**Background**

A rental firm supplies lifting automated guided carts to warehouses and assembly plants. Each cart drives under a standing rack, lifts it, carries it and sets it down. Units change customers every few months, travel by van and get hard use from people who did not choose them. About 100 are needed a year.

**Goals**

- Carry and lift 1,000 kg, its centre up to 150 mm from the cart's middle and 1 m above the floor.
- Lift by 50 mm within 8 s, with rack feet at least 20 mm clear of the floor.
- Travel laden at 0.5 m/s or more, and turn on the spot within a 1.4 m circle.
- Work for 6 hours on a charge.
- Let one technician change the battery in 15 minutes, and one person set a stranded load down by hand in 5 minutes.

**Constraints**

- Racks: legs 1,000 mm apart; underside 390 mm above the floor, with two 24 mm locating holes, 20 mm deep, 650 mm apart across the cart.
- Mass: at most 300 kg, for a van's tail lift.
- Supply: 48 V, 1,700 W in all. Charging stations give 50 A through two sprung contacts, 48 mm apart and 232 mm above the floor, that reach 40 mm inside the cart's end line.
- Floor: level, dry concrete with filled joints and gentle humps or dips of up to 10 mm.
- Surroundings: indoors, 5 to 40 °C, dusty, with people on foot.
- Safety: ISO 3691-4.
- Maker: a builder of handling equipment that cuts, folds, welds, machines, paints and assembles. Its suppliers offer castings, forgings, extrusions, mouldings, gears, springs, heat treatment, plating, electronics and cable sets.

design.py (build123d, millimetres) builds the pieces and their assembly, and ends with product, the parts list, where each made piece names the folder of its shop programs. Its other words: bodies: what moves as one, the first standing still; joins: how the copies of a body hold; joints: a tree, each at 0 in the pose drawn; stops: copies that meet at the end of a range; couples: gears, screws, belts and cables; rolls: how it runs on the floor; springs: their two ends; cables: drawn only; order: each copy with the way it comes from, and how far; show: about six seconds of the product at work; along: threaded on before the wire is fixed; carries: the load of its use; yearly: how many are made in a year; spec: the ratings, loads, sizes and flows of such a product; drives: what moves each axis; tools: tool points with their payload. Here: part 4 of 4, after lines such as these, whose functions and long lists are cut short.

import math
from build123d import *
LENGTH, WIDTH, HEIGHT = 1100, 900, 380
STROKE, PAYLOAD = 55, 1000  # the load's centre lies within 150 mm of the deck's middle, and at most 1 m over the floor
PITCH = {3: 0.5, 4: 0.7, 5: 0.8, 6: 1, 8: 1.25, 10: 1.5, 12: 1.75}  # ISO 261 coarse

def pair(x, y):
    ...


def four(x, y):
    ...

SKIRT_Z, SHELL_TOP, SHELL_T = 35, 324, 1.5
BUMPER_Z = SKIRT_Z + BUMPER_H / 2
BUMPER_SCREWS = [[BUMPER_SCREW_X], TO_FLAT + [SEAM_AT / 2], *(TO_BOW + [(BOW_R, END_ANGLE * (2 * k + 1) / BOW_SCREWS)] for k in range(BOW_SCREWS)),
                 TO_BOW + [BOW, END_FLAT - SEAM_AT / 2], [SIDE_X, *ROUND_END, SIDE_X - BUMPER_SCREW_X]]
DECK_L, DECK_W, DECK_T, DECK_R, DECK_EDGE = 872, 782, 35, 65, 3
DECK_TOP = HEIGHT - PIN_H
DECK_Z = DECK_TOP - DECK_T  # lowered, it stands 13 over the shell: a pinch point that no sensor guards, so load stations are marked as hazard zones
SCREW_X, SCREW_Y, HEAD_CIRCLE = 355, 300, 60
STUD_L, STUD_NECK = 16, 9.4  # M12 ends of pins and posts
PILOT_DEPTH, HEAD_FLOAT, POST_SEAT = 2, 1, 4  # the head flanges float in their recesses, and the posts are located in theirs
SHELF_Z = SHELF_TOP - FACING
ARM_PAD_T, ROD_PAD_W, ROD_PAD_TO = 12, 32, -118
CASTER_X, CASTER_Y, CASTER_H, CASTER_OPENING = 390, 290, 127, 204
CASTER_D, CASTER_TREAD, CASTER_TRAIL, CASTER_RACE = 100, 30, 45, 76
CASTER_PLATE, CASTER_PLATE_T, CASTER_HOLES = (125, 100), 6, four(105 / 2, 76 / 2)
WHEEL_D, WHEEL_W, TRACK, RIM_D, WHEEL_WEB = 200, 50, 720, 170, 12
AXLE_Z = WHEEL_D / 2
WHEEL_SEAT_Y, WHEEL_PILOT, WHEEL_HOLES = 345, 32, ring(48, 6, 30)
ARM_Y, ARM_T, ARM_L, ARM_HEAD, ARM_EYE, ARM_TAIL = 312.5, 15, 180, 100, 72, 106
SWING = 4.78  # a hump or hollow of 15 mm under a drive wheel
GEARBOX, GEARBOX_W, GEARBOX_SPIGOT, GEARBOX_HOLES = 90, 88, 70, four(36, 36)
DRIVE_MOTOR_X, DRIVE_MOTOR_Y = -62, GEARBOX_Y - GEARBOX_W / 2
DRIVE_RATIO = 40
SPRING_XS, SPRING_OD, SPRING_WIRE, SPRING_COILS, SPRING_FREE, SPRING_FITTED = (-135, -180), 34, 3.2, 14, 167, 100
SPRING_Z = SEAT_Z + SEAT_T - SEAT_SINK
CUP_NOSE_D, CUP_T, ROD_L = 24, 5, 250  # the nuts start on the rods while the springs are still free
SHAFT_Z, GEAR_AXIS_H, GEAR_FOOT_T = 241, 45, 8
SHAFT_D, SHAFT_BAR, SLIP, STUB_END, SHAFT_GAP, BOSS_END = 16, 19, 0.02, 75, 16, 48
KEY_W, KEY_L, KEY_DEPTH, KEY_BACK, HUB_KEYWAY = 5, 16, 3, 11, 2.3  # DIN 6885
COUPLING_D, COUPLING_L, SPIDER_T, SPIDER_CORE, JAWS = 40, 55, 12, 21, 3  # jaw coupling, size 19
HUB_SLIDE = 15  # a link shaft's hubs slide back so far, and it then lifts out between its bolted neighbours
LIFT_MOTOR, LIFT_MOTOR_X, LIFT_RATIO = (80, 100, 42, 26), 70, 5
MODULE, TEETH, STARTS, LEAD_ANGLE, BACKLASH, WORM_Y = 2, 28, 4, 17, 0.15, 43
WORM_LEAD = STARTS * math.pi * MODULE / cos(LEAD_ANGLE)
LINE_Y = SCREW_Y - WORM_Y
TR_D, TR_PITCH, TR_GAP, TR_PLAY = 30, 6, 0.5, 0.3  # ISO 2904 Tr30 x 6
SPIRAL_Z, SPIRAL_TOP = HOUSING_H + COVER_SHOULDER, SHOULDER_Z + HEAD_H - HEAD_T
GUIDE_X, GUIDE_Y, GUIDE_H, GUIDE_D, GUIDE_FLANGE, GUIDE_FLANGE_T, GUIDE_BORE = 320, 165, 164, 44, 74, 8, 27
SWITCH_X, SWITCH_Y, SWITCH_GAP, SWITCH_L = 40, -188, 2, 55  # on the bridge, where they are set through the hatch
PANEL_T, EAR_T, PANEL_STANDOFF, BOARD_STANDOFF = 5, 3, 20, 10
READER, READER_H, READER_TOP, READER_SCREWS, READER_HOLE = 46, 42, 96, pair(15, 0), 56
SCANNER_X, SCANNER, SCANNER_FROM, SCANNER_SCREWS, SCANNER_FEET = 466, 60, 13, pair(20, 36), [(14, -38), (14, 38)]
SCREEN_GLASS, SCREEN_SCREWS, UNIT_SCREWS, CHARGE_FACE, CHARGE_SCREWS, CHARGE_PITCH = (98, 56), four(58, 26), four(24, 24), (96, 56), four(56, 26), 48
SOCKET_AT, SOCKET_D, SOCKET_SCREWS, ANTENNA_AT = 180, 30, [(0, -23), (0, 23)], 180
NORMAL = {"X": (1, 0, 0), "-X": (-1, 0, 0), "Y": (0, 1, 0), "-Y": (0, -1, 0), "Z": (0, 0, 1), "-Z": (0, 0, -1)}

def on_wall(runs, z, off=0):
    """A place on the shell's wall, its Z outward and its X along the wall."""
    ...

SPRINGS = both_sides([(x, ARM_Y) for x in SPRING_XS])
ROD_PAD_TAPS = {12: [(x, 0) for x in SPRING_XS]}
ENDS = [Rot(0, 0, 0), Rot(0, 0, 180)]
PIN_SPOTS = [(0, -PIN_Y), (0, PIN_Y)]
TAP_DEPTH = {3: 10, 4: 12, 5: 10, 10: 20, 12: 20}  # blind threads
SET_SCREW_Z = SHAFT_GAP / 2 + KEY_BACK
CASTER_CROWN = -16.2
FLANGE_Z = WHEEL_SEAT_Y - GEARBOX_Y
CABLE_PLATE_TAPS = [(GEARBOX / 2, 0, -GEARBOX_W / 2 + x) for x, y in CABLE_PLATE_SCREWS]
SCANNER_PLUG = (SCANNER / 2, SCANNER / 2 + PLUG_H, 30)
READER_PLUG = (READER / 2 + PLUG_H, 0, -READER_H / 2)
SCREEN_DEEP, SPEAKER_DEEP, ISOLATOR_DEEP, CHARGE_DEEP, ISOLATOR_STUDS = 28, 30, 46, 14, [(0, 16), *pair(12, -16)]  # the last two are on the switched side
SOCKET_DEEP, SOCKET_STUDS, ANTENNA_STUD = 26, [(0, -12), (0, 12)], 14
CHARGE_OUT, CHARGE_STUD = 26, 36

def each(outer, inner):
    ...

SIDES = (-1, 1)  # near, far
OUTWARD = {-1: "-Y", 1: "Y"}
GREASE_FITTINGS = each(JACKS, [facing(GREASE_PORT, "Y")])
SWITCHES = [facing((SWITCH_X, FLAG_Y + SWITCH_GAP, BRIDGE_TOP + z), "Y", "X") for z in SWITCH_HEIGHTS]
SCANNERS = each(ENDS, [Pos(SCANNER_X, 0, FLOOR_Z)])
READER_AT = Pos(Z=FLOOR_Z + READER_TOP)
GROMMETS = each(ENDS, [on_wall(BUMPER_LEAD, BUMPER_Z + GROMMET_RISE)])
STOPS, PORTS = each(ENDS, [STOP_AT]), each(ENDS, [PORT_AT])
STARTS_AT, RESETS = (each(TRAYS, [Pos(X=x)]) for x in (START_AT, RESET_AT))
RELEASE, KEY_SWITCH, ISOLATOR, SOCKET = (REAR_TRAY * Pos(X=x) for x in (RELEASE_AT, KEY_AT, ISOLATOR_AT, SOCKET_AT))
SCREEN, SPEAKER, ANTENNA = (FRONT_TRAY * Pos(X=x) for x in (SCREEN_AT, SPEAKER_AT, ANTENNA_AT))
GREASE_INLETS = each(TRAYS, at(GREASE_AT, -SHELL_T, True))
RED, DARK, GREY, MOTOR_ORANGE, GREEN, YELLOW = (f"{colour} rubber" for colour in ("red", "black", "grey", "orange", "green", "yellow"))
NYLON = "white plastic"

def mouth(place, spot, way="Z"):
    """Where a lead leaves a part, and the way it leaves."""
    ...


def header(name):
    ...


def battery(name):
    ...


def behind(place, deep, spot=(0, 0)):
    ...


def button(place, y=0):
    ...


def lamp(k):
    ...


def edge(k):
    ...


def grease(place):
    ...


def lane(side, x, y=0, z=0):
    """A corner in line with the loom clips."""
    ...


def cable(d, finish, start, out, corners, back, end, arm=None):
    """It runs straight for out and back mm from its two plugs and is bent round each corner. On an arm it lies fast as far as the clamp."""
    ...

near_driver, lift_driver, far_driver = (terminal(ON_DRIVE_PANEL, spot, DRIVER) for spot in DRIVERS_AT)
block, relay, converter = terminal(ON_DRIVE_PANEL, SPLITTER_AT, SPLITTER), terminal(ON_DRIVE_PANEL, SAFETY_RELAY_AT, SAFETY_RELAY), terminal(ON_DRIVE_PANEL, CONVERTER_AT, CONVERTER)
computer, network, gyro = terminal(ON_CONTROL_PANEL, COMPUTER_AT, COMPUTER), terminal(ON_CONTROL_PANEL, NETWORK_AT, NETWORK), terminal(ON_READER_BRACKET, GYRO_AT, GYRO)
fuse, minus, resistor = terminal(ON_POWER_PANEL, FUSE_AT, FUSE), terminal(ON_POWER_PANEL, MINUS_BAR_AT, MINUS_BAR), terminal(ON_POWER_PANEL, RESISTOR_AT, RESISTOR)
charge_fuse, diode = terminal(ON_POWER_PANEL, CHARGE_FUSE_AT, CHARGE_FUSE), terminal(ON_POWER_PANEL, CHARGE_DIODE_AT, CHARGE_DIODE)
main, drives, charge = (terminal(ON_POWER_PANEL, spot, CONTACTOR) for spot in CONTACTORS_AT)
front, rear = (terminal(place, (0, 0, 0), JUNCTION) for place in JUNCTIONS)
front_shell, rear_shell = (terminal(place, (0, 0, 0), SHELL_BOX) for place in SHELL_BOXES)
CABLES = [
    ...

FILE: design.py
    cable(7, DARK, block("far"), 84, [(134, 130, 176)], 28, far_driver("supply")),  # far driver supply
    cable(5, DARK, converter("out"), 52, [(209, 58, 140)], 42, header("supply")),  # 24 V
    cable(5, GREY, header("near"), 12, [(186, -52, 174)], 26, near_driver("control")),  # near driver bus
    cable(5, GREY, header("lift"), 102, [], 22, lift_driver("control")),  # lift driver bus
    cable(5, GREY, header("far"), 8, [(130, 100, 170)], 22, far_driver("control")),  # far driver bus
    cable(5, YELLOW, relay("near"), 11, [(221, -143, 169)], 13, near_driver("torque off")),  # near torque off and brake
    cable(5, YELLOW, relay("lift"), 12, [], 96, lift_driver("torque off")),  # lift torque off and brake
    cable(5, YELLOW, relay("far"), 16, [(216, 89, 162)], 19, far_driver("torque off")),  # far torque off and brake
    cable(7, YELLOW, header("safety"), 16, [], 69, relay("loops")),  # safety loops
    cable(4, YELLOW, drives("coil"), 26, [(-258, -132, 192), lane(-1, -258, y=-7), lane(-1, -2, y=-7), (92, -114, 146)], 18, relay("contactor")),  # drive contactor coil and mirror contact
    cable(5, GREY, header("computer"), 190, [], 22, computer("supply")),  # computer supply and bus
    cable(5, GREY, battery("bus"), 22, [lane(1, -230, z=5), lane(1, 42, z=5)], 36, header("battery")),  # battery bus
    cable(3, GREY, header("gyro"), 110, [], 14, gyro("lead")),  # gyro
    cable(8, GREY, header("front"), 49, [(356, 117, 235)], 23, front("trunk")),  # front trunk
    cable(8, GREY, rear("trunk"), 34, [(-378, 56, 217), (-256, 56, 216), lane(1, -256, z=-4), lane(1, 26, z=-4), (98, 130, 96)], 40, header("rear")),  # rear trunk
    cable(5, GREEN, computer("network"), 22, [], 42, network("computer")),  # network
    cable(5, GREEN, network("reader"), 34, [(246, 0, 198)], 90, mouth(READER_AT, READER_PLUG, "X")),  # code reader
    cable(5, GREEN, network("front scanner"), 21, [], 54, front("data")),  # front scanner data
    cable(4, GREY, front("aux 3"), 12, [(392, 58, 234)], 18, network("supply")),  # network switch supply
    cable(5, GREY, computer("screen"), 22, [], 24, behind(SCREEN, SCREEN_DEEP, (0, 20))),  # screen
    cable(4, GREY, computer("speaker"), 22, [], 10, behind(SPEAKER, SPEAKER_DEEP)),  # speaker
    cable(5, YELLOW, button(STOPS[0]), 21, [(446, 233, 315), (345, 51, 316)], 38, front_shell("stop")),  # front stop
    cable(4, GREY, button(STARTS_AT[0]), 20, [(438, 48, 202)], 18, front("start")),  # front start
    cable(4, GREY, button(RESETS[0]), 28, [], 31, front("reset")),  # front reset
    cable(4, GREY, lamp(0), 13, [(473, -281, 318), (346, -84, 318)], 26, front_shell("right lamp")),  # front right light
    cable(4, GREY, lamp(1), 13, [(473, 281, 318), (346, 84, 318)], 26, front_shell("left lamp")),  # front left light
    cable(4, YELLOW, edge(0), 16, [(381, -423, 165), (444, -396, 319), (320, -58, 319), (305, -43, 265)], 9, front_shell("bumper")),  # front safety edge
    cable(5, YELLOW, mouth(SCANNERS[0], SCANNER_PLUG, "Y"), 20, [(456, 41, 237)], 40, front("scanner")),  # front scanner
    cable(5, YELLOW, button(STOPS[1]), 21, [(-446, -233, 315), (-345, -51, 316)], 38, rear_shell("stop")),  # rear stop
    cable(4, GREY, button(STARTS_AT[1]), 20, [(-438, -46, 204)], 12, rear("start")),  # rear start
    cable(4, GREY, button(RESETS[1]), 31, [], 11, rear("reset")),  # rear reset
    cable(4, GREY, lamp(2), 13, [(-473, 281, 318), (-346, 84, 318)], 26, rear_shell("right lamp")),  # rear right light
    cable(4, GREY, lamp(3), 13, [(-473, -281, 318), (-346, -84, 318)], 26, rear_shell("left lamp")),  # rear left light
    cable(4, YELLOW, edge(1), 16, [(-381, 423, 165), (-444, 396, 319), (-320, 58, 319), (-305, 43, 265)], 9, rear_shell("bumper")),  # rear safety edge
    cable(5, YELLOW, mouth(SCANNERS[1], SCANNER_PLUG, "Y"), 26, [(-426, -66, 122), (-492, -66, 146)], 38, rear("scanner")),  # rear scanner
    cable(4, GREY, mouth(SWITCHES[0], (0, 0, SWITCH_L)), 9, [(121, -110, 199)], 8, relay("low limit")),  # lower lift switch
    cable(4, GREY, mouth(SWITCHES[1], (0, 0, SWITCH_L)), 10, [], 28, relay("high limit")),  # upper lift switch
    cable(4, GREY, button(RELEASE), 26, [], 12, rear("aux 3")),  # brake release
    cable(4, GREY, button(KEY_SWITCH), 15, [], 15, rear("aux 1")),  # key at service
    cable(4, GREY, charge("coil"), 17, [], 74, rear("aux 2")),  # charge contactor coil and mirror contact
    cable(6, GREY, front("shell"), 30, [], 30, front_shell("trunk")),  # front shell
    cable(6, GREY, rear("shell"), 30, [(-342, 47, 243)], 14, rear_shell("trunk")),  # rear shell
    cable(5, GREEN, rear("data"), 90, [(-301, 78, 284), lane(1, -244, y=-6, z=3), lane(1, 20, y=-6, z=3)], 39, network("rear scanner")),  # rear scanner data
    cable(4, DARK, network("antenna"), 22, [], 7, mouth(ANTENNA, (0, 0, -ANTENNA_STUD), "-Z")),  # antenna
    cable(8, RED, behind(SOCKET, SOCKET_DEEP, SOCKET_STUDS[1]), 10, [], 44, diode("socket")),  # service plus
    cable(8, DARK, behind(SOCKET, SOCKET_DEEP, SOCKET_STUDS[0]), 9, [(-340, -116, 250)], 24, minus("service")),  # service return
    cable(4, NYLON, grease(GREASE_INLETS[3]), 23, [], 6, grease(GREASE_FITTINGS[0])),  # grease, rear near
    cable(4, NYLON, grease(GREASE_INLETS[0]), 20, [], 20, grease(GREASE_FITTINGS[1])),  # grease, front near
    cable(4, NYLON, grease(GREASE_INLETS[2]), 60, [], 5, grease(GREASE_FITTINGS[2])),  # grease, rear far
    cable(4, NYLON, grease(GREASE_INLETS[1]), 20, [], 20, grease(GREASE_FITTINGS[3])),  # grease, front far
]


# ---------------------------------------------------------------- Product
def made(material, finish, **more):
    return {"material": material, "finish": finish, **more}


def bought(name, grams, finish, material="steel", **more):
    return {"bought": name, "grams": grams, "finish": finish, "material": material, **more}


def thread(d, start, end, male=False, pitch=None):
    return {"male": male, "d": d, "pitch": pitch or PITCH[d], "from": list(start), "to": list(end)}


def tapped(d, spots, z, depth):
    return [thread(d, (x, y, z), (x, y, z - depth)) for x, y in spots]


def named(piece, *numbers):
    return [f"{piece}-{n}" for n in numbers]


def batch(piece, size, k=1):
    """The k-th batch of so many copies."""
    return named(piece, *range((k - 1) * size + 1, k * size + 1))


def kit(k, *pieces):
    """The copies that belong to the k-th of several like units; a piece may come as (name, how many each has)."""
    return [name for piece in pieces for name in batch(*(piece if isinstance(piece, tuple) else (piece, 1)), k)]


def put(names, way="Z", travel=420, **more):
    return {"put": names, "from": list(NORMAL.get(way, way)), "travel": travel, **more}


def group(name, *steps):
    return {"group": name, "steps": [step if isinstance(step, dict) else {"put": step} for step in steps]}


def flip(way):
    return tuple(-v for v in NORMAL.get(way, way))


def normal_of(place):
    return tuple(Plane(place).z_dir)


ORANGE, BLACK, FRAME_PAINT, ZINC, BRIGHT = "#f0702e paint", "#27323a paint", "dark grey paint", "zinc steel", "bright steel"
STEEL, SHEET, SHAFT_STEEL, ALUMINIUM = "mild steel S235", "steel DC01", "steel C45", "aluminium 6061-T6"
STUD_THREAD = [thread(12, (0, 0, -3), (0, 0, -STUD_L), True)]
MADE = {
    **{name: made(STEEL, FRAME_PAINT) for name in ("Base plate", "Bulkhead", "Web", "Gusset", "Shelf", "Caster pad", "Bridge pad", "Strap pad", "Top rail", "Pivot block",
                                                   "Arm", "Arm hub", "Spring seat")},
    "Rod pad": made(STEEL, FRAME_PAINT, threads=tapped(12, ROD_PAD_TAPS[12], ARM_PAD_T, ARM_PAD_T)),
    **{name: made(STEEL, ZINC) for name in ("Bridge", "Tray stand")},
    **{name: made(SHEET, ZINC) for name in ("Dust guard", "Switch bracket", "Flag", "Battery strap", "Reader bracket", "Scanner bracket")},
    **{name: made(SHEET, ORANGE) for name in ("Side wall", "End wall", "Shell top", "Front tray", "Rear tray")},
    **{name: made(SHAFT_STEEL, "blackened steel") for name in ("Line shaft", "Cross shaft", "Head flange", "Stop washer", "Pivot pin")},
    **{name: made(ALUMINIUM, "aluminium") for name in ("Drive panel", "Control panel", "Power panel", "Spring cup", "Guide housing")},
    "Bevel strip": made(STEEL, ORANGE),
    "Lens": made("PC", "#f2fffa plastic"),
    "Lamp housing": made("ABS", "white plastic"),
    "Bumper rail": made("aluminium 6063-T6", "aluminium"),
    "Deck": made(ALUMINIUM, BLACK, threads=tapped(12, PIN_SPOTS, DECK_T, TAP_DEPTH[12]) + tapped(12, four(GUIDE_X, GUIDE_Y), POST_SEAT, -TAP_DEPTH[12])),
    "Hatch": made("aluminium 5052-H32", BLACK),
    "Locating pin": made("stainless steel 303", "stainless steel", threads=STUD_THREAD),
    "Guide post": made(SHAFT_STEEL, "ground steel", threads=STUD_THREAD),
    "Spring": made("spring steel", "blackened steel"),
    **{name: made("acetal (POM)", "black plastic") for name in ("Cable plate", "Cable clamp")},
    "Jack housing": made("cast iron", "#1f4fa8 paint"),
    "Jack cover": made("cast iron", "#1f4fa8 paint"),
    "Worm": made("alloy steel 42CrMo4", "ground steel"),
    "Lift nut": made("phosphor bronze", "bronze"),
    "Lift screw": made(SHAFT_STEEL, BRIGHT),
    "IO board": made("FR4", "green plastic"),
}
# Wheel, gearbox, castor, deck, stop and set screws, posts and pins go in with threadlocker, which is not listed
FASTENERS = {
    "ISO4762 M3x6": ["Board screw"], "ISO4762 M4x8": ["Unit screw"], "ISO4762 M4x10": ["Junction screw", "Reader screw", "Scanner screw"],
    "ISO4762 M4x12": ["Gyro screw"], "ISO4762 M4x20": ["Cable clamp screw"], "ISO4762 M5x8": ["Clip screw", "Guard screw"], "ISO4762 M5x10": ["Bracket screw"],
    "ISO4762 M5x12": ["Switch bracket screw", "Flag screw", "Panel screw", "Stand screw"], "ISO4762 M5x16": ["Cover screw"], "ISO4762 M5x20": ["Cable plate screw"],
    "ISO4762 M6x10": ["Strap screw"], "ISO4762 M6x16": ["Gear foot screw", "Guide screw"], "ISO4762 M8x20": ["Bridge screw", "Jack screw", "Caster screw"],
    "ISO4762 M8x25": ["Wheel screw"], "ISO4762 M8x30": ["Gearbox screw"], "ISO7380 M4x12": ["Shell box screw"],
    "ISO10642 M4x10": ["Bumper screw"], "ISO10642 M10x25": ["Stop screw"], "ISO7380 M4x8": ["Tray screw", "Socket screw", "Tray fixing screw"], "ISO4026 M6x10": ["Coupling screw"], "ISO4026 M6x8": ["Pivot set screw"],
    "ISO4032 M4": ["Bumper nut"], "ISO10511 M4": ["Gyro nut", "Shell box nut"], "ISO4032 M12": ["Rod nut"], "ISO4035 M12": ["Rod lock nut"], "ISO4035 M12x1": ["Switch nut", "Antenna nut"], f"ROD M12x{ROD_L}": ["Spring rod"],
    "ISO2338 6x20": ["Bridge dowel", "Jack dowel"],
}
CASTER_UNIT = "twin-wheel swivel castor 100 x 30, crowned polyurethane 75 Shore D, height 127, trail 45, plate 125 x 100, 600 kg"
DRIVE_UNIT = "servo gearmotor 48 V 400 W, right-angle gearbox 40:1 for 6 kN of wheel load, 24 V brake, safety sine-cosine encoder 1024 lines, PL d"
LIFT_UNIT = "servo gearmotor 48 V 750 W, right-angle gearbox 5:1 with two output ends, 24 V brake, absolute multi-turn encoder"
# The far jacks stand turned round, so their line shaft must turn the other way: the two mitre boxes are of opposite hand.
MITRE_UNIT, FAR_MITRE_UNIT = (f"mitre gearbox 1:1, T form, output gear to the {hand} of the input, 16 mm shafts, 20 N m" for hand in ("right", "left"))
COUPLING_UNIT = "flexible jaw coupling size 19, aluminium hubs 40 x 55, bores 16 with keyways, 98 Shore A spider, 17 N m"  # two to a shaft take up 1.5 mm of offset
WHEEL_UNIT = "drive wheel 200 x 50, polyurethane 93 Shore A on cast iron, six holes"
WORM_BEARING_UNIT = "deep groove ball bearing 6003 C3, bore 17, outside 35, width 10"
THRUST_UNIT = "single-direction thrust ball bearing 51108, bore 40, outside 60, height 13"
STOP_UNIT = "low-profile mushroom-head emergency stop switch for a 22 mm hole, 2 NC, 24 V"
BUTTON_UNIT = "flush push-button switch for a 22 mm hole, 1 NO, 24 V"
RELEASE_UNIT = "flush push-button switch for a 22 mm hole, 1 NO and 1 NC, 24 V"
KEY_UNIT = "key-operated selector switch for a 22 mm hole, three positions (off, run, service), 2 NO and 1 NC, 60 V"
SCREEN_UNIT, ISOLATOR_UNIT = "touch screen 4.3 inch, 24 V 4 W", "battery isolator switch 48 V 200 A"
CHARGE_UNIT, SCANNER_UNIT = "charging contact plate, two poles, 60 V 100 A", "safety laser scanner 24 V 4 W, 270 degrees, four fields switched by two antivalent input pairs, Ethernet"
BUTTON_UNITS = {"Stop": STOP_UNIT, "Button": BUTTON_UNIT, "Release": RELEASE_UNIT, "Key": KEY_UNIT}
BARREL_THREAD, RING_THREAD = [thread(22, (0, 0, -1), (0, 0, -14), True, 1.5)], [thread(22, (0, 0, -SHELL_T), (0, 0, -SHELL_T - 6), False, 1.5)]
BOUGHT = {
    **{name: {"bought": size} for size, names in FASTENERS.items() for name in names},
    "Deck screw": {"bought": "ISO4762 M8x35", "finish": "blackened steel"},
    "Hatch screw": {"bought": "ISO10642 M3x10", "finish": "stainless steel"},
    "Shell screw": {"bought": "ISO7380 M5x8", "finish": "stainless steel"},
    **{name: bought("parallel key DIN6885 A 5 x 5 x 16, steel C45", 2.9, BRIGHT, SHAFT_STEEL) for name in ("Line key", "Cross key", "Worm key")},
    "Head pin": bought("slotted spring pin ISO 8752 6 x 40, heavy duty, 26.04 kN", 5.3, "oiled spring steel", "spring steel"),
    "Circlip": bought("bore circlip DIN 472 35 x 1.5, groove 37 x 1.6", 3.3, "blackened spring steel", "spring steel", flexible=True),
    "Shaft seal": bought("rotary shaft seal 17 x 35 x 7, type A, nbr", 10, "black rubber", "rubber"),
    "Worm bearing inner": bought(WORM_BEARING_UNIT, 15, "ground steel", "bearing steel 100Cr6"),
    "Worm bearing outer": bought(WORM_BEARING_UNIT, 24, "ground steel", "bearing steel 100Cr6"),
    "Thrust race": bought(THRUST_UNIT, 44, "ground steel", "bearing steel 100Cr6"),
    "Thrust runner": bought(THRUST_UNIT, 76, "ground steel", "bearing steel 100Cr6"),
    "Pivot bush": bought("flanged sintered bush 25 x 32 x 20, flange 39 x 3.5", 50, "bronze", "sintered bronze"),
    "Guide bush": bought("sintered bronze bush 25 x 32 x 25", 52, "bronze", "sintered bronze"),
    "Nut key": bought("parallel key DIN6885 A 4 x 4 x 16, steel C45", 1.9, BRIGHT, SHAFT_STEEL),
    "Worm wheel": bought("throated worm wheel CuSn12, module 2, 28 teeth, for a right-hand worm of four starts at 43 mm centres, bore 44 H7 with keyway", 200, "bronze", "phosphor bronze"),
    "Coupling hub": bought(COUPLING_UNIT, 65, "aluminium", "aluminium", threads=[thread(6, (COUPLING_D / 2, 0, SET_SCREW_Z), (SHAFT_D / 2 + HUB_KEYWAY, 0, SET_SCREW_Z))]),
    "Coupling spider": bought(COUPLING_UNIT, 9, "red plastic", "TPU"),
    "Screw cover": bought("telescopic spiral spring cover for lead screws, bore 45, 30 to 100 long, 15 N", 80, "blackened spring steel", "spring steel"),
    "Ball washer": bought("spherical washer DIN 6319 C 17, case-hardened", 12, "blackened steel"),
    "Cone washer": bought("conical seat washer DIN 6319 D 19, case-hardened", 19, "blackened steel"),
    "Port plug": bought("hole plug 22 mm, flat head 26.5, panel 0.8 to 3.2", 1.55, "black plastic", "pa66", flexible=True),
    "Grease fitting": bought("push-in lubrication fitting with M6 stud, 4 mm tube, 80 bar", 10, "nickel", "brass", threads=[thread(6, (0, 0, 0), (0, 0, -5.5), True)]),
    "Grease inlet": bought("push-in lubrication fitting with M6 socket, 4 mm tube, 80 bar", 9, "nickel", "brass", threads=tapped(6, [(0, 0)], 0, -7)),
    "Grease nipple": bought("cone-head grease nipple with M6 shank", 3, ZINC, threads=[thread(6, (0, 0, 0), (0, 0, -5.5), True)]),
    "Panel standoff": bought("male-female hexagon standoff M5 x 20 + 8, 8 across flats, brass", 9, "brass", "brass", threads=[thread(5, (0, 0, 0), (0, 0, -8), True), *tapped(5, [(0, 0)], PANEL_STANDOFF, 10)]),
    "Board standoff": bought("male-female hexagon standoff M3 x 10 + 6, 5.5 across flats, brass", 2, "brass", "brass", threads=[thread(3, (0, 0, 0), (0, 0, -6), True), *tapped(3, [(0, 0)], BOARD_STANDOFF, 6)]),
    "Grommet": bought("slit rubber grommet for a 6 mm hole, 6 x 4, 1.5 mm panel", 0.23, "black rubber", "rubber", flexible=True),
    "Battery pad": bought("self-adhesive EPDM foam pad 50 x 120 x 6", 5, "black foam", "foam"),
    "Loom clip": bought("nylon loom clip for a 20 mm bundle, one M5 screw", 2, "black plastic", "PA6"),
    "Caster plate": bought(CASTER_UNIT, 850, ZINC), "Caster fork": bought(CASTER_UNIT, 720, ZINC),
    "Caster wheel": bought(CASTER_UNIT, 430, "#b8321f plastic", "polyurethane on aluminium"),
    "Wheel core": bought(WHEEL_UNIT, 3000, "grey paint", "cast iron"), "Tyre": bought(WHEEL_UNIT, 520, "#b8321f plastic", "polyurethane"),
    "Drive gearbox": bought(DRIVE_UNIT, 2300, "aluminium", "aluminium", threads=tapped(8, GEARBOX_HOLES, 0, 18) + [thread(5, spot, (spot[0] - 10, *spot[1:])) for spot in CABLE_PLATE_TAPS]),
    "Drive output": bought(DRIVE_UNIT, 1300, BRIGHT, threads=tapped(8, WHEEL_HOLES, FLANGE_Z, 16)),
    "Drive motor": bought(DRIVE_UNIT, 850, "black paint"), "Drive rotor": bought(DRIVE_UNIT, 400, BRIGHT),
    "Drive brake": bought(DRIVE_UNIT, 450, "dark grey paint"), "Drive encoder": bought(DRIVE_UNIT, 100, "black plastic", "PA6-GF30"),
    "Lift gearbox": bought(LIFT_UNIT, 2000, "aluminium", "aluminium"), "Lift output": bought(LIFT_UNIT, 600, BRIGHT),
    "Lift motor": bought(LIFT_UNIT, 1700, "black paint"), "Lift rotor": bought(LIFT_UNIT, 800, BRIGHT),
    "Lift brake": bought(LIFT_UNIT, 750, "dark grey paint"), "Lift encoder": bought(LIFT_UNIT, 150, "black plastic", "PA6-GF30"),
    "Mitre box": bought(MITRE_UNIT, 950, "#1f4fa8 paint", "aluminium"), "Mitre input": bought(MITRE_UNIT, 180, BRIGHT), "Mitre output": bought(MITRE_UNIT, 370, BRIGHT),
    "Far mitre box": bought(FAR_MITRE_UNIT, 950, "#1f4fa8 paint", "aluminium"), "Far mitre input": bought(FAR_MITRE_UNIT, 180, BRIGHT), "Far mitre output": bought(FAR_MITRE_UNIT, 370, BRIGHT),
    "Safety edge": bought("safety edge 24 x 12 with end caps, contact strip and 8k2 end resistor, 24 V", 300, "black rubber", "rubber EPDM"),
    "Light strip": bought("LED light strip 24 V 3 W, 12 mm, self-adhesive", 8, "white plastic", "silicone"),
    **{f"{unit} barrel": bought(name, 12, "yellow plastic" if unit == "Stop" else "black plastic", "PA6", threads=BARREL_THREAD) for unit, name in BUTTON_UNITS.items()},
    **{f"{unit} nut": bought(name, 3, "grey plastic", "PA6", threads=RING_THREAD) for unit, name in BUTTON_UNITS.items()},
    **{f"{unit} contacts": bought(name, 28, "grey plastic", "PA6") for unit, name in BUTTON_UNITS.items()},
    **{f"{job} cap": bought(name, 3, f"{colour} plastic", "PC") for job, name, colour in (("Start", BUTTON_UNIT, "green"), ("Reset", BUTTON_UNIT, "blue"), ("Release", RELEASE_UNIT, "yellow"))},
    "Stop head": bought(STOP_UNIT, 14, "red plastic", "PA6"), "Key lock": bought(KEY_UNIT, 24, "chrome", "zinc"),
    "Touch screen": bought(SCREEN_UNIT, 220, "dark grey plastic", "ABS", threads=tapped(4, SCREEN_SCREWS, -SHELL_T, 8)), "Screen glass": bought(SCREEN_UNIT, 25, "black glass", "glass"),
    "Speaker": bought("speaker module 8 ohm 3 W, 60 mm", 90, "black plastic", "ABS", threads=tapped(4, UNIT_SCREWS, -SHELL_T, 8)),
    "Isolator": bought(ISOLATOR_UNIT, 200, "black plastic", "PA6-GF30", threads=tapped(4, UNIT_SCREWS, -SHELL_T, 8)), "Isolator knob": bought(ISOLATOR_UNIT, 20, "red plastic", "PA6"),
    "Charge block": bought(CHARGE_UNIT, 330, "black plastic", "PA6-GF30", threads=tapped(4, CHARGE_SCREWS, -SHELL_T, 8) + tapped(8, pair(CHARGE_PITCH / 2, 0), CHARGE_OUT, CHARGE_STUD)),
    "Charge contact": bought(CHARGE_UNIT, 100, "copper", "copper", threads=[thread(8, (0, 0, 0), (0, 0, -CHARGE_STUD), True)]),
    "Battery": bought("lithium-ion battery pack 48 V 50 Ah with BMS protection, thermistor and CAN port", 23000, "#2b5d9c paint"),
    "Servo driver": bought("servo driver 48 V 25 A, 60 A peak, CANopen, safe torque off, brake request output, terminals that loop the brake's cores through", 480, "dark grey paint", "aluminium"),
    "Distribution block": bought("fused distribution block, two poles, 125 A, three fuses 30 A 58 V", 140, "grey plastic", "PA6"),

    "Safety relay": bought("configurable safety relay 24 V, PL d, inputs for stop buttons, edges, scanners, limit switches, service key and brake release, two sine-cosine speed monitors "
                           "with encoder copies, safe outputs for contactor, three torque-offs, three brakes (two poles, 1 A) and two antivalent pairs", 380, "yellow plastic", "PA6"),
    "Converter": bought("DC-DC converter 48 V to 24 V 150 W", 380, "aluminium", "aluminium"),
    "Computer": bought("fanless industrial computer 24 V 15 W", 750, "black paint", "aluminium"),
    "Network switch": bought("Ethernet switch with wireless client and one PoE port, 24 V 7 W", 220, "blue paint", "aluminium"),
    "Main fuse": bought("fuse 100 A 58 V in a bolt-down holder", 90, "black plastic", "PA6-GF30"),
    "Charge fuse": bought("fuse 63 A 58 V in a bolt-down holder", 60, "black plastic", "PA6-GF30"),
    "Charge diode": bought("ideal diode module 80 V 100 A, 1 milliohm, two anode studs", 70, "black paint", "aluminium"),
    "Control fuses": bought("blade fuse holder, two ways, fuses 2 A and 7.5 A 58 V", 45, "black plastic", "PA6-GF30"),
    "Minus bar": bought("bus bar terminal 150 A, five studs", 130, "black plastic", "PA6-GF30"),
    "Precharge resistor": bought("aluminium-clad resistor 100 ohm 25 W", 25, "brass", "aluminium"),
    "Main contactor": bought("DC contactor 100 A, coil 48 V 6 W", 200, "black plastic", "PA6-GF30"),
    "Contactor": bought("DC contactor 100 A with mirror contact, coil 24 V 6 W", 200, "black plastic", "PA6-GF30"),
    "Junction box": bought("sensor junction box 24 V, eleven M12 sockets and a moulded-on trunk cable of 24 cores", 180, "grey plastic", "PA6"),
    "Shell box": bought("sensor junction box 24 V, four M12 sockets and a trunk plug", 85, "grey plastic", "PA6"),
    "Service socket": bought("touch-proof panel socket for a hand charger, two poles, 60 V 80 A", 110, "black plastic", "PA6-GF30", threads=tapped(4, SOCKET_SCREWS, -SHELL_T, 8)),
    "Antenna": bought("wireless LAN dome antenna 2.4 and 5 GHz, M12 stud", 45, "black plastic", "ABS", threads=[thread(12, (0, 0, 0), (0, 0, -ANTENNA_STUD), True, 1)]),
    "Gyro": bought("inertial sensor module 24 V, CAN", 25, "red paint", "aluminium"),
    "Code reader": bought("floor code reader camera, PoE, 3 W", 160, "dark grey paint", "aluminium", threads=tapped(4, READER_SCREWS, 0, 10)),
    "Scanner": bought(SCANNER_UNIT, 200, "yellow paint", "aluminium", threads=[thread(4, (0, y, z), (10, y, z)) for y, z in SCANNER_SCREWS]),
    "Scanner hood": bought(SCANNER_UNIT, 50, "black plastic", "PC"),
    "Lift switch": bought("inductive safety sensor M12, 24 V, 4 mm, PL d, on while no metal is near", 25, "nickel", "brass", threads=[thread(12, (0, 0, 2), (0, 0, SWITCH_L - 8), True, 1)]),
}

FOUR = (1, 2, 3, 4)
SIDE_NAMES, MITRE_NAMES = {1: "near", 2: "far"}, {1: "Mitre", 2: "Far mitre"}
BODIES = {
    "frame": ["Base plate-1"],
    "deck": ["Deck-1", "Hatch-1", "Flag-1", *kit(1, ("Deck screw", 16), ("Hatch screw", 8), ("Locating pin", 2), ("Flag screw", 2)),
             *(name for k in FOUR for name in kit(k, "Guide post", "Lift screw", "Stop washer", "Stop screw", "Cone washer", "Ball washer", "Head flange", "Head pin"))],
    **{f"nut {k}": kit(k, "Lift nut", "Worm wheel", "Nut key", ("Thrust runner", 2)) for k in FOUR},
    **{f"{side} line": [f"{MITRE_NAMES[k]} output-1", *kit(k, ("Line shaft", 2), ("Line key", 4), ("Coupling hub", 8), ("Coupling spider", 4), ("Coupling screw", 8), ("Worm", 2), ("Worm key", 2), ("Worm bearing inner", 4))]
       for k, side in SIDE_NAMES.items()},
    "cross shaft": kit(1, "Lift output", "Mitre input", "Far mitre input", ("Cross shaft", 2), ("Cross key", 4)) + kit(3, ("Coupling hub", 8), ("Coupling spider", 4), ("Coupling screw", 8)),
    "lift rotor": ["Lift rotor-1"],
    **{f"{side} arm": kit(k, "Arm", "Arm hub", ("Pivot bush", 2), "Spring seat", "Drive gearbox", "Drive motor", "Drive brake", "Drive encoder", ("Gearbox screw", 4),
                          "Cable plate", ("Cable plate screw", 2), "Cable clamp", ("Cable clamp screw", 2)) for k, side in SIDE_NAMES.items()},
    **{f"{side} wheel": kit(k, "Drive output", "Wheel core", "Tyre", ("Wheel screw", 6)) for k, side in SIDE_NAMES.items()},
    **{f"{side} rotor": kit(k, "Drive rotor") for k, side in SIDE_NAMES.items()},
    **{f"fork {k}": kit(k, "Caster fork") for k in FOUR},
    **{f"caster {k}": kit(k, "Caster wheel") for k in range(1, 9)},
}


def hinge(name, on, point, axis, **more):
    return {"name": name, "type": "hinge", "on": on, "moves": name, "at": list(point), "axis": list(NORMAL[axis]), **more}


JOINTS = [
    # 6 mm past the ends of the stroke the head flanges meet the jack covers, and the stop washers a step in the housings, clear of the turning nuts.
    {"name": "lift", "type": "slide", "on": "frame", "moves": "deck", "at": [0, 0, DECK_Z], "axis": [0, 0, 1], "range": [0, STROKE]},
    *(hinge(f"nut {k}", "frame", (x, y, SHAFT_Z), "Z") for k, (x, y) in enumerate(four(SCREW_X, SCREW_Y), 1)),
    hinge("near line", "frame", (0, -LINE_Y, SHAFT_Z), "X"), hinge("far line", "frame", (0, LINE_Y, SHAFT_Z), "-X"),
    hinge("cross shaft", "frame", (0, 0, SHAFT_Z), "Y"), hinge("lift rotor", "frame", (LIFT_MOTOR_X, 0, SHAFT_Z), "X"),
    *(joint for k, side in enumerate(SIDES, 1) for joint in (
        hinge(f"{SIDE_NAMES[k]} arm", "frame", (ARM_L, side * ARM_Y, AXLE_Z), "Y", range=[-SWING, SWING]),
        hinge(f"{SIDE_NAMES[k]} wheel", f"{SIDE_NAMES[k]} arm", (0, side * TRACK / 2, AXLE_Z), "Y"),
        hinge(f"{SIDE_NAMES[k]} rotor", f"{SIDE_NAMES[k]} arm", (DRIVE_MOTOR_X, side * DRIVE_MOTOR_Y, AXLE_Z), "X"))),
    *(joint for k, (x, y) in enumerate(four(CASTER_X, CASTER_Y), 1) for joint in (
        hinge(f"fork {k}", "frame", (x, y, CASTER_H + CASTER_CROWN), "Z"),
        *(hinge(f"caster {n}", f"fork {k}", (x - CASTER_TRAIL, y + side * (CASTER_TREAD / 2 + 1), CASTER_D / 2), "Y") for n, side in zip((2 * k - 1, 2 * k), SIDES)))),
]
# The motor turns the cross shaft, this both mitre boxes, and each line both of its jacks. A joint can follow only one other,
# so the train is listed backward from the deck, and three of the four like worm meshes follow from the rest
COUPLES = [
    *({"follows": f"nut {k}", "drive": "lift", "ratio": -360 / TR_PITCH, "between": kit(k, "Lift nut", "Lift screw")} for k in FOUR),
    {"follows": "near line", "drive": "nut 1", "ratio": TEETH / STARTS, "between": kit(1, "Worm", "Worm wheel")},
    {"follows": "cross shaft", "drive": "near line", "ratio": 1, "between": kit(1, "Mitre input", "Mitre output"), "unit": True},
    {"follows": "far line", "drive": "cross shaft", "ratio": 1, "between": kit(1, "Far mitre output", "Far mitre input"), "unit": True},
    {"follows": "lift rotor", "drive": "cross shaft", "ratio": LIFT_RATIO, "between": kit(1, "Lift rotor", "Lift output"), "unit": True},
    *({"follows": f"{side} rotor", "drive": f"{side} wheel", "ratio": DRIVE_RATIO, "between": kit(k, "Drive rotor", "Drive output"), "unit": True} for k, side in SIDE_NAMES.items()),
]


def joined(first, others, how):
    return [[first, other, how] for other in others]


JOINS = [
    # MAG fillets on frame and arms, TIG seams ground flush on the shell; the beads are not drawn
    *joined("Base plate-1", kit(1, ("Bulkhead", 2), ("Web", 2), ("Gusset", 8), ("Pivot block", 4), ("Rod pad", 2)), "weld"),
    *joined("Bulkhead-1", batch("Pivot block", 4), "weld"), *joined("Bulkhead-2", batch("Rod pad", 2), "weld"),
    *([f"Caster pad-{k}", f"Gusset-{n}", "weld"] for k, n in zip(FOUR, (4, 1, 8, 5))),
    *(join for k in (1, 2) for join in (
        *joined(f"Bulkhead-{k}", kit(1, ("Web", 2), ("Top rail", 2)) + kit(k, ("Gusset", 4), "Shelf"), "weld"), *joined(f"Shelf-{k}", kit(k, ("Gusset", 4), ("Caster pad", 2)), "weld"),
        *joined(f"Web-{k}", kit(k, "Bridge pad", "Strap pad"), "weld"), *joined(f"Arm-{k}", kit(k, "Arm hub", "Spring seat"), "weld"), *joined(f"Arm hub-{k}", batch("Pivot bush", 2, k), "press"),
        *joined(f"Side wall-{k}", batch("End wall", 2), "weld"), *joined(f"Bevel strip-{k}", [*kit(k, "Side wall", "End wall"), "Shell top-1"], "weld"),
        [*kit(k, "Safety edge", "Bumper rail"), "snap"], [*kit(k, "Bridge dowel", "Bridge pad"), "press"], [f"Grommet-{k}", f"Side wall-{3 - k}", "snap"], [*kit(k, "Port plug", "End wall"), "snap"])),
    ["Battery pad-1", "Battery strap-1", "glue"],
    *(join for k in FOUR for join in (
        [f"Lens-{k}", "Side wall-1" if k in (2, 3) else "Side wall-2", "glue"], [*kit(k, "Lamp housing", "Lens"), "glue"], [*kit(k, "Light strip", "Lamp housing"), "glue"],
        [*kit(k, "Guide housing", "Guide bush"), "press"], *joined(f"Worm-{k}", batch("Worm bearing inner", 2, k), "press"),
        *joined(f"Jack housing-{k}", kit(k, ("Shaft seal", 2), ("Jack dowel", 2)), "press"), *joined(f"Jack housing-{k}", batch("Circlip", 2, k), "snap"),
        *joined(f"Lift nut-{k}", kit(k, "Worm wheel", ("Thrust runner", 2)), "press"), [*kit(k, "Head pin", "Head flange"), "press"])),
]


def jack_steps(k):
    """The dowels are pressed into the bare housing, and wheel and thrust bearings on to the loose nut, so that no press works through a bearing or the frame."""
    x, y = four(SCREW_X, SCREW_Y)[k - 1]
    ways = ("-X", "X") if y < 0 else ("X", "-X")
    low, high = (kit(n, "Thrust race", "Thrust runner") for n in (2 * k - 1, 2 * k))
    return group(
        f"jack {k}", kit(k, "Jack housing"), put(batch("Jack dowel", 2, k), travel=30),
        group(f"nut {k}", kit(k, "Lift nut"), put(kit(k, "Nut key"), ways[1], 20), put(kit(k, "Worm wheel"), travel=60), put(high, travel=50), put(low, "-Z", 50)), put([f"@nut {k}"], travel=100),
        put(kit(k, "Worm"), "X", 130, lead=WORM_LEAD, at=[x, math.copysign(LINE_Y, y), SHAFT_Z]),
        *(put(names, way, 60) for n, way in zip((2 * k - 1, 2 * k), ways) for names in (kit(n, "Worm bearing inner", "Worm bearing outer"), kit(n, "Circlip"), kit(n, "Shaft seal"))),
        put(kit(k, "Worm key"), travel=60), put(kit(k, "Jack cover"), travel=50), put(batch("Cover screw", 4, k), travel=50),
        put(kit(k, "Grease fitting"), "Y" if y < 0 else "-Y", 20), put(kit(k, "Lift screw"), travel=160, lead=TR_PITCH, at=[x, y, SHAFT_Z]),
        put(kit(k, "Stop washer"), "-Z", 20), put(kit(k, "Stop screw"), "-Z", 40), *(put(kit(k, piece), travel=60) for piece in ("Cone washer", "Ball washer", "Screw cover", "Head flange")),
        put(kit(k, "Head pin"), "Y" if y < 0 else "-Y", 100))


def drive_steps(k):
    out = OUTWARD[SIDES[k - 1]]
    return [
        group(f"drive {k}", kit(k, "Arm"), put(kit(k, "Arm hub"), out, 60), put(kit(k, "Spring seat"), "-X", 30),
              put(named("Pivot bush", 2 * k - 1), "-Y", 30), put(named("Pivot bush", 2 * k), "Y", 30),
              put(kit(k, "Drive gearbox", "Drive output", "Drive motor", "Drive rotor", "Drive brake", "Drive encoder"), flip(out), 100), put(batch("Gearbox screw", 4, k), out, 70),
              put(kit(k, "Cable plate"), "X", 30), put(batch("Cable plate screw", 2, k), "X", 30), put(kit(k, "Cable clamp"), travel=30), put(batch("Cable clamp screw", 2, k), travel=30),
              put(kit(k, "Wheel core", "Tyre"), out, 60), put(batch("Wheel screw", 6, k), out, 70)),
        put([f"@drive {k}"]), put(kit(k, "Pivot pin"), out, 200)]


def shaft_steps(kind, k, way, first, second):
    """A link shaft between two couplings, the second of them that way. It drops in with its own two hubs slid back, and they are then pushed home."""
    ends = ((first, 2 * first, 2 * first - 1, flip(way)), (second, 2 * second - 1, 2 * second, NORMAL[way]))
    name = f"{kind} shaft {k}"
    return [*(put(names, flip(out), 40) for n, _, other, out in ends for names in (kit(other, "Coupling hub"), kit(n, "Coupling spider"))),
            group(name, kit(k, f"{kind} shaft"), put(batch(f"{kind} key", 2, k), travel=20), *(put(kit(own, "Coupling hub"), out, 60) for _, own, _, out in ends)),
            put([f"@{name}"], aside={f"Coupling hub-{own}": [(1 - HUB_SLIDE) * v for v in out] for _, own, _, out in ends})]


# Jacks, each on its two dowels, and gearboxes are bolted down one by one. With the four heads wound to one height, the link shafts go in between them.
LIFT_STEPS = [
    put(batch("Bridge dowel", 2)), put(["Bridge-1"]), put(batch("Bridge screw", 4)), put(kit(1, "Lift gearbox", "Lift output", "Lift motor", "Lift rotor", "Lift brake", "Lift encoder")),
    *(put(kit(1, *(f"{name} {part}" for part in ("box", "input", "output")))) for name in MITRE_NAMES.values()), put(batch("Gear foot screw", 12)),
    *(step for k in FOUR for step in (jack_steps(k), put([f"@jack {k}"]))), put(batch("Jack screw", 16)),
    *(step for k in (1, 2) for step in shaft_steps("Cross", k, "Y", 2 * k + 7, 2 * k + 8)), *(step for k in FOUR for step in shaft_steps("Line", k, "X", 2 * k - 1, 2 * k)),
    put(batch("Coupling screw", 24), travel=60)]


def panel_steps(name, units, screws):
    return group(name, [f"{name}-1"], put(units, travel=120), put(named("Unit screw", *screws), travel=120))


def button_steps(unit, k, head, way):
    return [put([f"{unit} barrel-{k}", head], way, 70), put(kit(k, f"{unit} nut"), flip(way), 40), put(kit(k, f"{unit} contacts"), flip(way), 40)]


def tray_steps(k, name, *units):
    way = END_WAYS[k]
    return [group(
        name, [f"{name}-1"], *button_steps("Button", k, f"Start cap-{k}", way), *button_steps("Button", k + 2, f"Reset cap-{k}", way),
        put(batch("Grease nipple", 2, k), way, 60), put(batch("Grease inlet", 2, k), flip(way), 20), *units, put(batch("Tray screw", 8, k), way, 60)),
        put([f"@{name}"], way, 120), put(batch("Tray fixing screw", 4, k), way, 60)]


END_WAYS = {1: "X", 2: "-X"}
TRAY_STEPS = [
    put(batch("Tray stand", 4)), put(batch("Stand screw", 8)),
    *tray_steps(1, "Front tray", put(kit(1, "Touch screen", "Screen glass"), "-X", 40), put(["Speaker-1"], "-X", 40), put(["Antenna-1"], "X", 60), put(["Antenna nut-1"], "-X", 20)),
    *tray_steps(2, "Rear tray", *button_steps("Release", 1, "Release cap-1", "-X"), *button_steps("Key", 1, "Key lock-1", "-X"), put(kit(1, "Isolator", "Isolator knob"), "X", 40),
                put(kit(1, "Charge block", ("Charge contact", 2)), "X", 50), put(["Service socket-1"], "X", 40), put(batch("Socket screw", 2), "-X", 60))]
SHELL_STEPS = group(
    "shell", ["Shell top-1"], put(["Bevel strip-1"], "-Z", 40), put(["Bevel strip-2"], "-Z", 40), put(batch("Side wall", 2), "-Z", 300),
    *(put(kit(k, "End wall"), way, 40) for k, way in END_WAYS.items()),
    *(step for k, way in zip(FOUR, ((-1, 1, 0), (-1, -1, 0), (1, -1, 0), (1, 1, 0))) for step in (
        put(kit(k, "Lens"), way, 60), group(f"lamp {k}", kit(k, "Lamp housing"), put(kit(k, "Light strip"), flip(way), 60)), put([f"@lamp {k}"], way, 60))),
    put(batch("Shell box", 2), "-Z", 300), put(batch("Shell box screw", 4), travel=30), put(batch("Shell box nut", 4), "-Z", 300),
    *(put(kit(k, "Grommet"), normal_of(place), 10) for k, place in enumerate(GROMMETS, 1)),
    *(put(kit(k, "Bumper rail"), way, 240) for k, way in END_WAYS.items()),
    *(step for n, place in enumerate(each(ENDS, [on_wall(runs, BUMPER_Z) for runs in BUMPER_SCREWS]), 1) for step in (
        put(named("Bumper screw", n), normal_of(place), 30), put(named("Bumper nut", n), flip(normal_of(place)), 20))),
    *(put(kit(k, "Safety edge"), way, 260) for k, way in END_WAYS.items()),
    *(step for k, place in enumerate(STOPS, 1) for step in button_steps("Stop", k, f"Stop head-{k}", normal_of(place))),
    *(put(kit(k, "Port plug"), normal_of(place), 20) for k, place in enumerate(PORTS, 1)))
ORDER = [
    {"put": ["Base plate-1"]}, put(batch("Bulkhead", 2)), put(batch("Web", 2)), put(batch("Gusset", 8)), put(batch("Pivot block", 4) + batch("Rod pad", 2)),
    put(batch("Shelf", 2)), *(put(batch("Caster pad", 2, k), way, 200) for k, way in END_WAYS.items()), put(batch("Bridge pad", 2) + batch("Strap pad", 2)), put(batch("Top rail", 2)),
    *drive_steps(1), *drive_steps(2), put(batch("Pivot set screw", 4)),
    *(put(kit(k, "Caster plate", "Caster fork", ("Caster wheel", 2)), "-Z", 160) for k in FOUR),
    *({"put": [name for name, (x, y) in zip(batch("Caster screw", 16), CASTER_HOLES * 4) if y * side > 0], "path": [[0, 0, -25], [0, side * 10, 0], [0, 0, -135]]} for side in SIDES),
    *(put(batch("Rod lock nut", 2, k), OUTWARD[side], 140) for k, side in enumerate(SIDES, 1)), put(batch("Spring rod", 4)),
    put(batch("Spring", 4)), put(batch("Spring cup", 4)), put(batch("Rod nut", 4)), put(batch("Rod lock nut", 4, 2)), put(batch("Dust guard", 2)), put(batch("Guard screw", 8)),
    *(step for k, side in enumerate(SIDES, 1) for step in (put(batch("Loom clip", 2, k)), put(batch("Clip screw", 2, k), OUTWARD[-side], 30))),
    group("reader", ["Reader bracket-1"], put(["Code reader-1"], "-Z", 120), put(batch("Reader screw", 2), travel=30), put(["Gyro-1"], travel=30), put(batch("Gyro screw", 2), travel=30),
          put(batch("Gyro nut", 2), "-Z", 120)), put(["@reader"]),
    *(step for k, way in END_WAYS.items() for step in (
        group(f"scanner {k}", kit(k, "Scanner bracket"), put(kit(k, "Scanner", "Scanner hood"), way, 100), put(batch("Scanner screw", 2, k), flip(way), 30)), put([f"@scanner {k}"], way, 100))),
    put(batch("Bracket screw", 8)),
    panel_steps("Drive panel", kit(1, ("Servo driver", 3), "Distribution block", "Safety relay", "Converter"), range(1, 13)), put(["@Drive panel"]), put(batch("Panel screw", 4)),
    put(batch("Board standoff", 4)), put(["IO board-1"]), put(batch("Board screw", 4)),
    *LIFT_STEPS, *(step for k in FOUR for step in (group(f"guide {k}", kit(k, "Guide housing"), put(kit(k, "Guide bush"), travel=60)), put([f"@guide {k}"]))), put(batch("Guide screw", 16)),
    put(["Switch bracket-1"]), put(batch("Switch bracket screw", 2)), put(batch("Lift switch", 2), "Y", 60), put(named("Switch nut", 1, 3), "-Y", 30), put(named("Switch nut", 2, 4), "Y", 40),
    put(batch("Panel standoff", 8)), panel_steps("Control panel", kit(1, "Computer", "Network switch"), range(13, 17)),
    panel_steps("Power panel", kit(1, "Main fuse", "Control fuses", "Minus bar", "Precharge resistor", "Main contactor", ("Contactor", 2), "Charge fuse", "Charge diode"), range(17, 35)),
    put(["@Control panel"]), put(["@Power panel"]), put(named("Panel screw", *range(5, 13))), put(batch("Junction box", 2)), put(batch("Junction screw", 4)), *TRAY_STEPS,
    put(["Battery-1"]), group("strap", ["Battery strap-1"], put(["Battery pad-1"], "-Z", 200)), put(["@strap"]), put(batch("Strap screw", 4)),
    SHELL_STEPS, put(["@shell"]), put(batch("Shell screw", 10)),
    group("deck", ["Deck-1"], put(batch("Guide post", 4), "-Z", 40), put(["Flag-1"], "-Z", 200), put(batch("Flag screw", 2), "-Z", 200)), put(["@deck"]),
    put(batch("Deck screw", 16), travel=60), put(batch("Locating pin", 2), travel=40), put(["Hatch-1"], travel=40), put(batch("Hatch screw", 8), travel=40),
]

product = {
    "name": "Lifting automated guided cart, 1000 kg",
    "yearly": 100,
    "pieces": {**{name: {"folder": name.lower().replace(" ", "_"), **piece} for name, piece in MADE.items()}, **BOUGHT},
    "bodies": BODIES,
    "joins": JOINS,
    "joints": JOINTS,
    "couples": COUPLES,
    "stops": [{"joint": f"{side} arm", "at": end, "between": [f"Spring seat-{k}", f"{piece}-{2 * k}"]} for k, side in SIDE_NAMES.items() for end, piece in ((-SWING, "Rod lock nut"), (SWING, "Spring cup"))],
    "springs": [*({"copy": f"Spring-{n}", "from": ["near arm" if y < 0 else "far arm", [x, y, SPRING_Z]], "to": ["frame", [x, y, SPRING_Z + SPRING_FITTED]]} for n, (x, y) in enumerate(SPRINGS, 1)),
                *({"copy": f"Screw cover-{k}", "from": ["frame", [x, y, SHELF_Z + SPIRAL_Z]], "to": ["deck", [x, y, SHELF_Z + SPIRAL_TOP]]} for k, (x, y) in enumerate(four(SCREW_X, SCREW_Y), 1))],
    # Wheels: 1.27 N m x 40 x 0.9. Lift: 2.39 N m x 5 x 7 x 0.22 on a lead of 6 mm, at 2800 rpm.
    "drives": [
        {"joint": "lift", "by": ["Lift motor-1", "Lift rotor-1"], "rated": 19000, "peak": 32000, "speed": 8, "brake": True},
        *({"joint": f"{side} wheel", "by": kit(k, "Drive motor", "Drive rotor"), "rated": 45, "peak": 120, "speed": 344, "brake": True} for k, side in SIDE_NAMES.items())],
    # It steers by the difference of the two wheels' speeds; only straight travel is listed
    "rolls": {"along": [1, 0, 0], "wheels": [[f"{side} wheel", f"Tyre-{k}"] for k, side in SIDE_NAMES.items()] + [[f"caster {k}", f"Caster wheel-{k}"] for k in range(1, 9)]},
    "tools": [{"on": "Deck-1", "at": [0, 0, DECK_TOP], "payload_kg": PAYLOAD}],
    "carries": [{"on": ["Deck-1"], "newtons": PAYLOAD * 9.81}],
    "cables": CABLES,
    "order": ORDER,
    "show": [{"light": True, "seconds": 0.4}, {"move": {"roll": 500}, "seconds": 1.2}, {"move": {"lift": STROKE}, "seconds": 2}, {"move": {"roll": 0}, "seconds": 1.2}, {"move": {"lift": 0}, "seconds": 2}],
    "spec": {"size": [LENGTH, WIDTH, HEIGHT], "grams": 250000, "volts": 48, "watts": 1700},
}
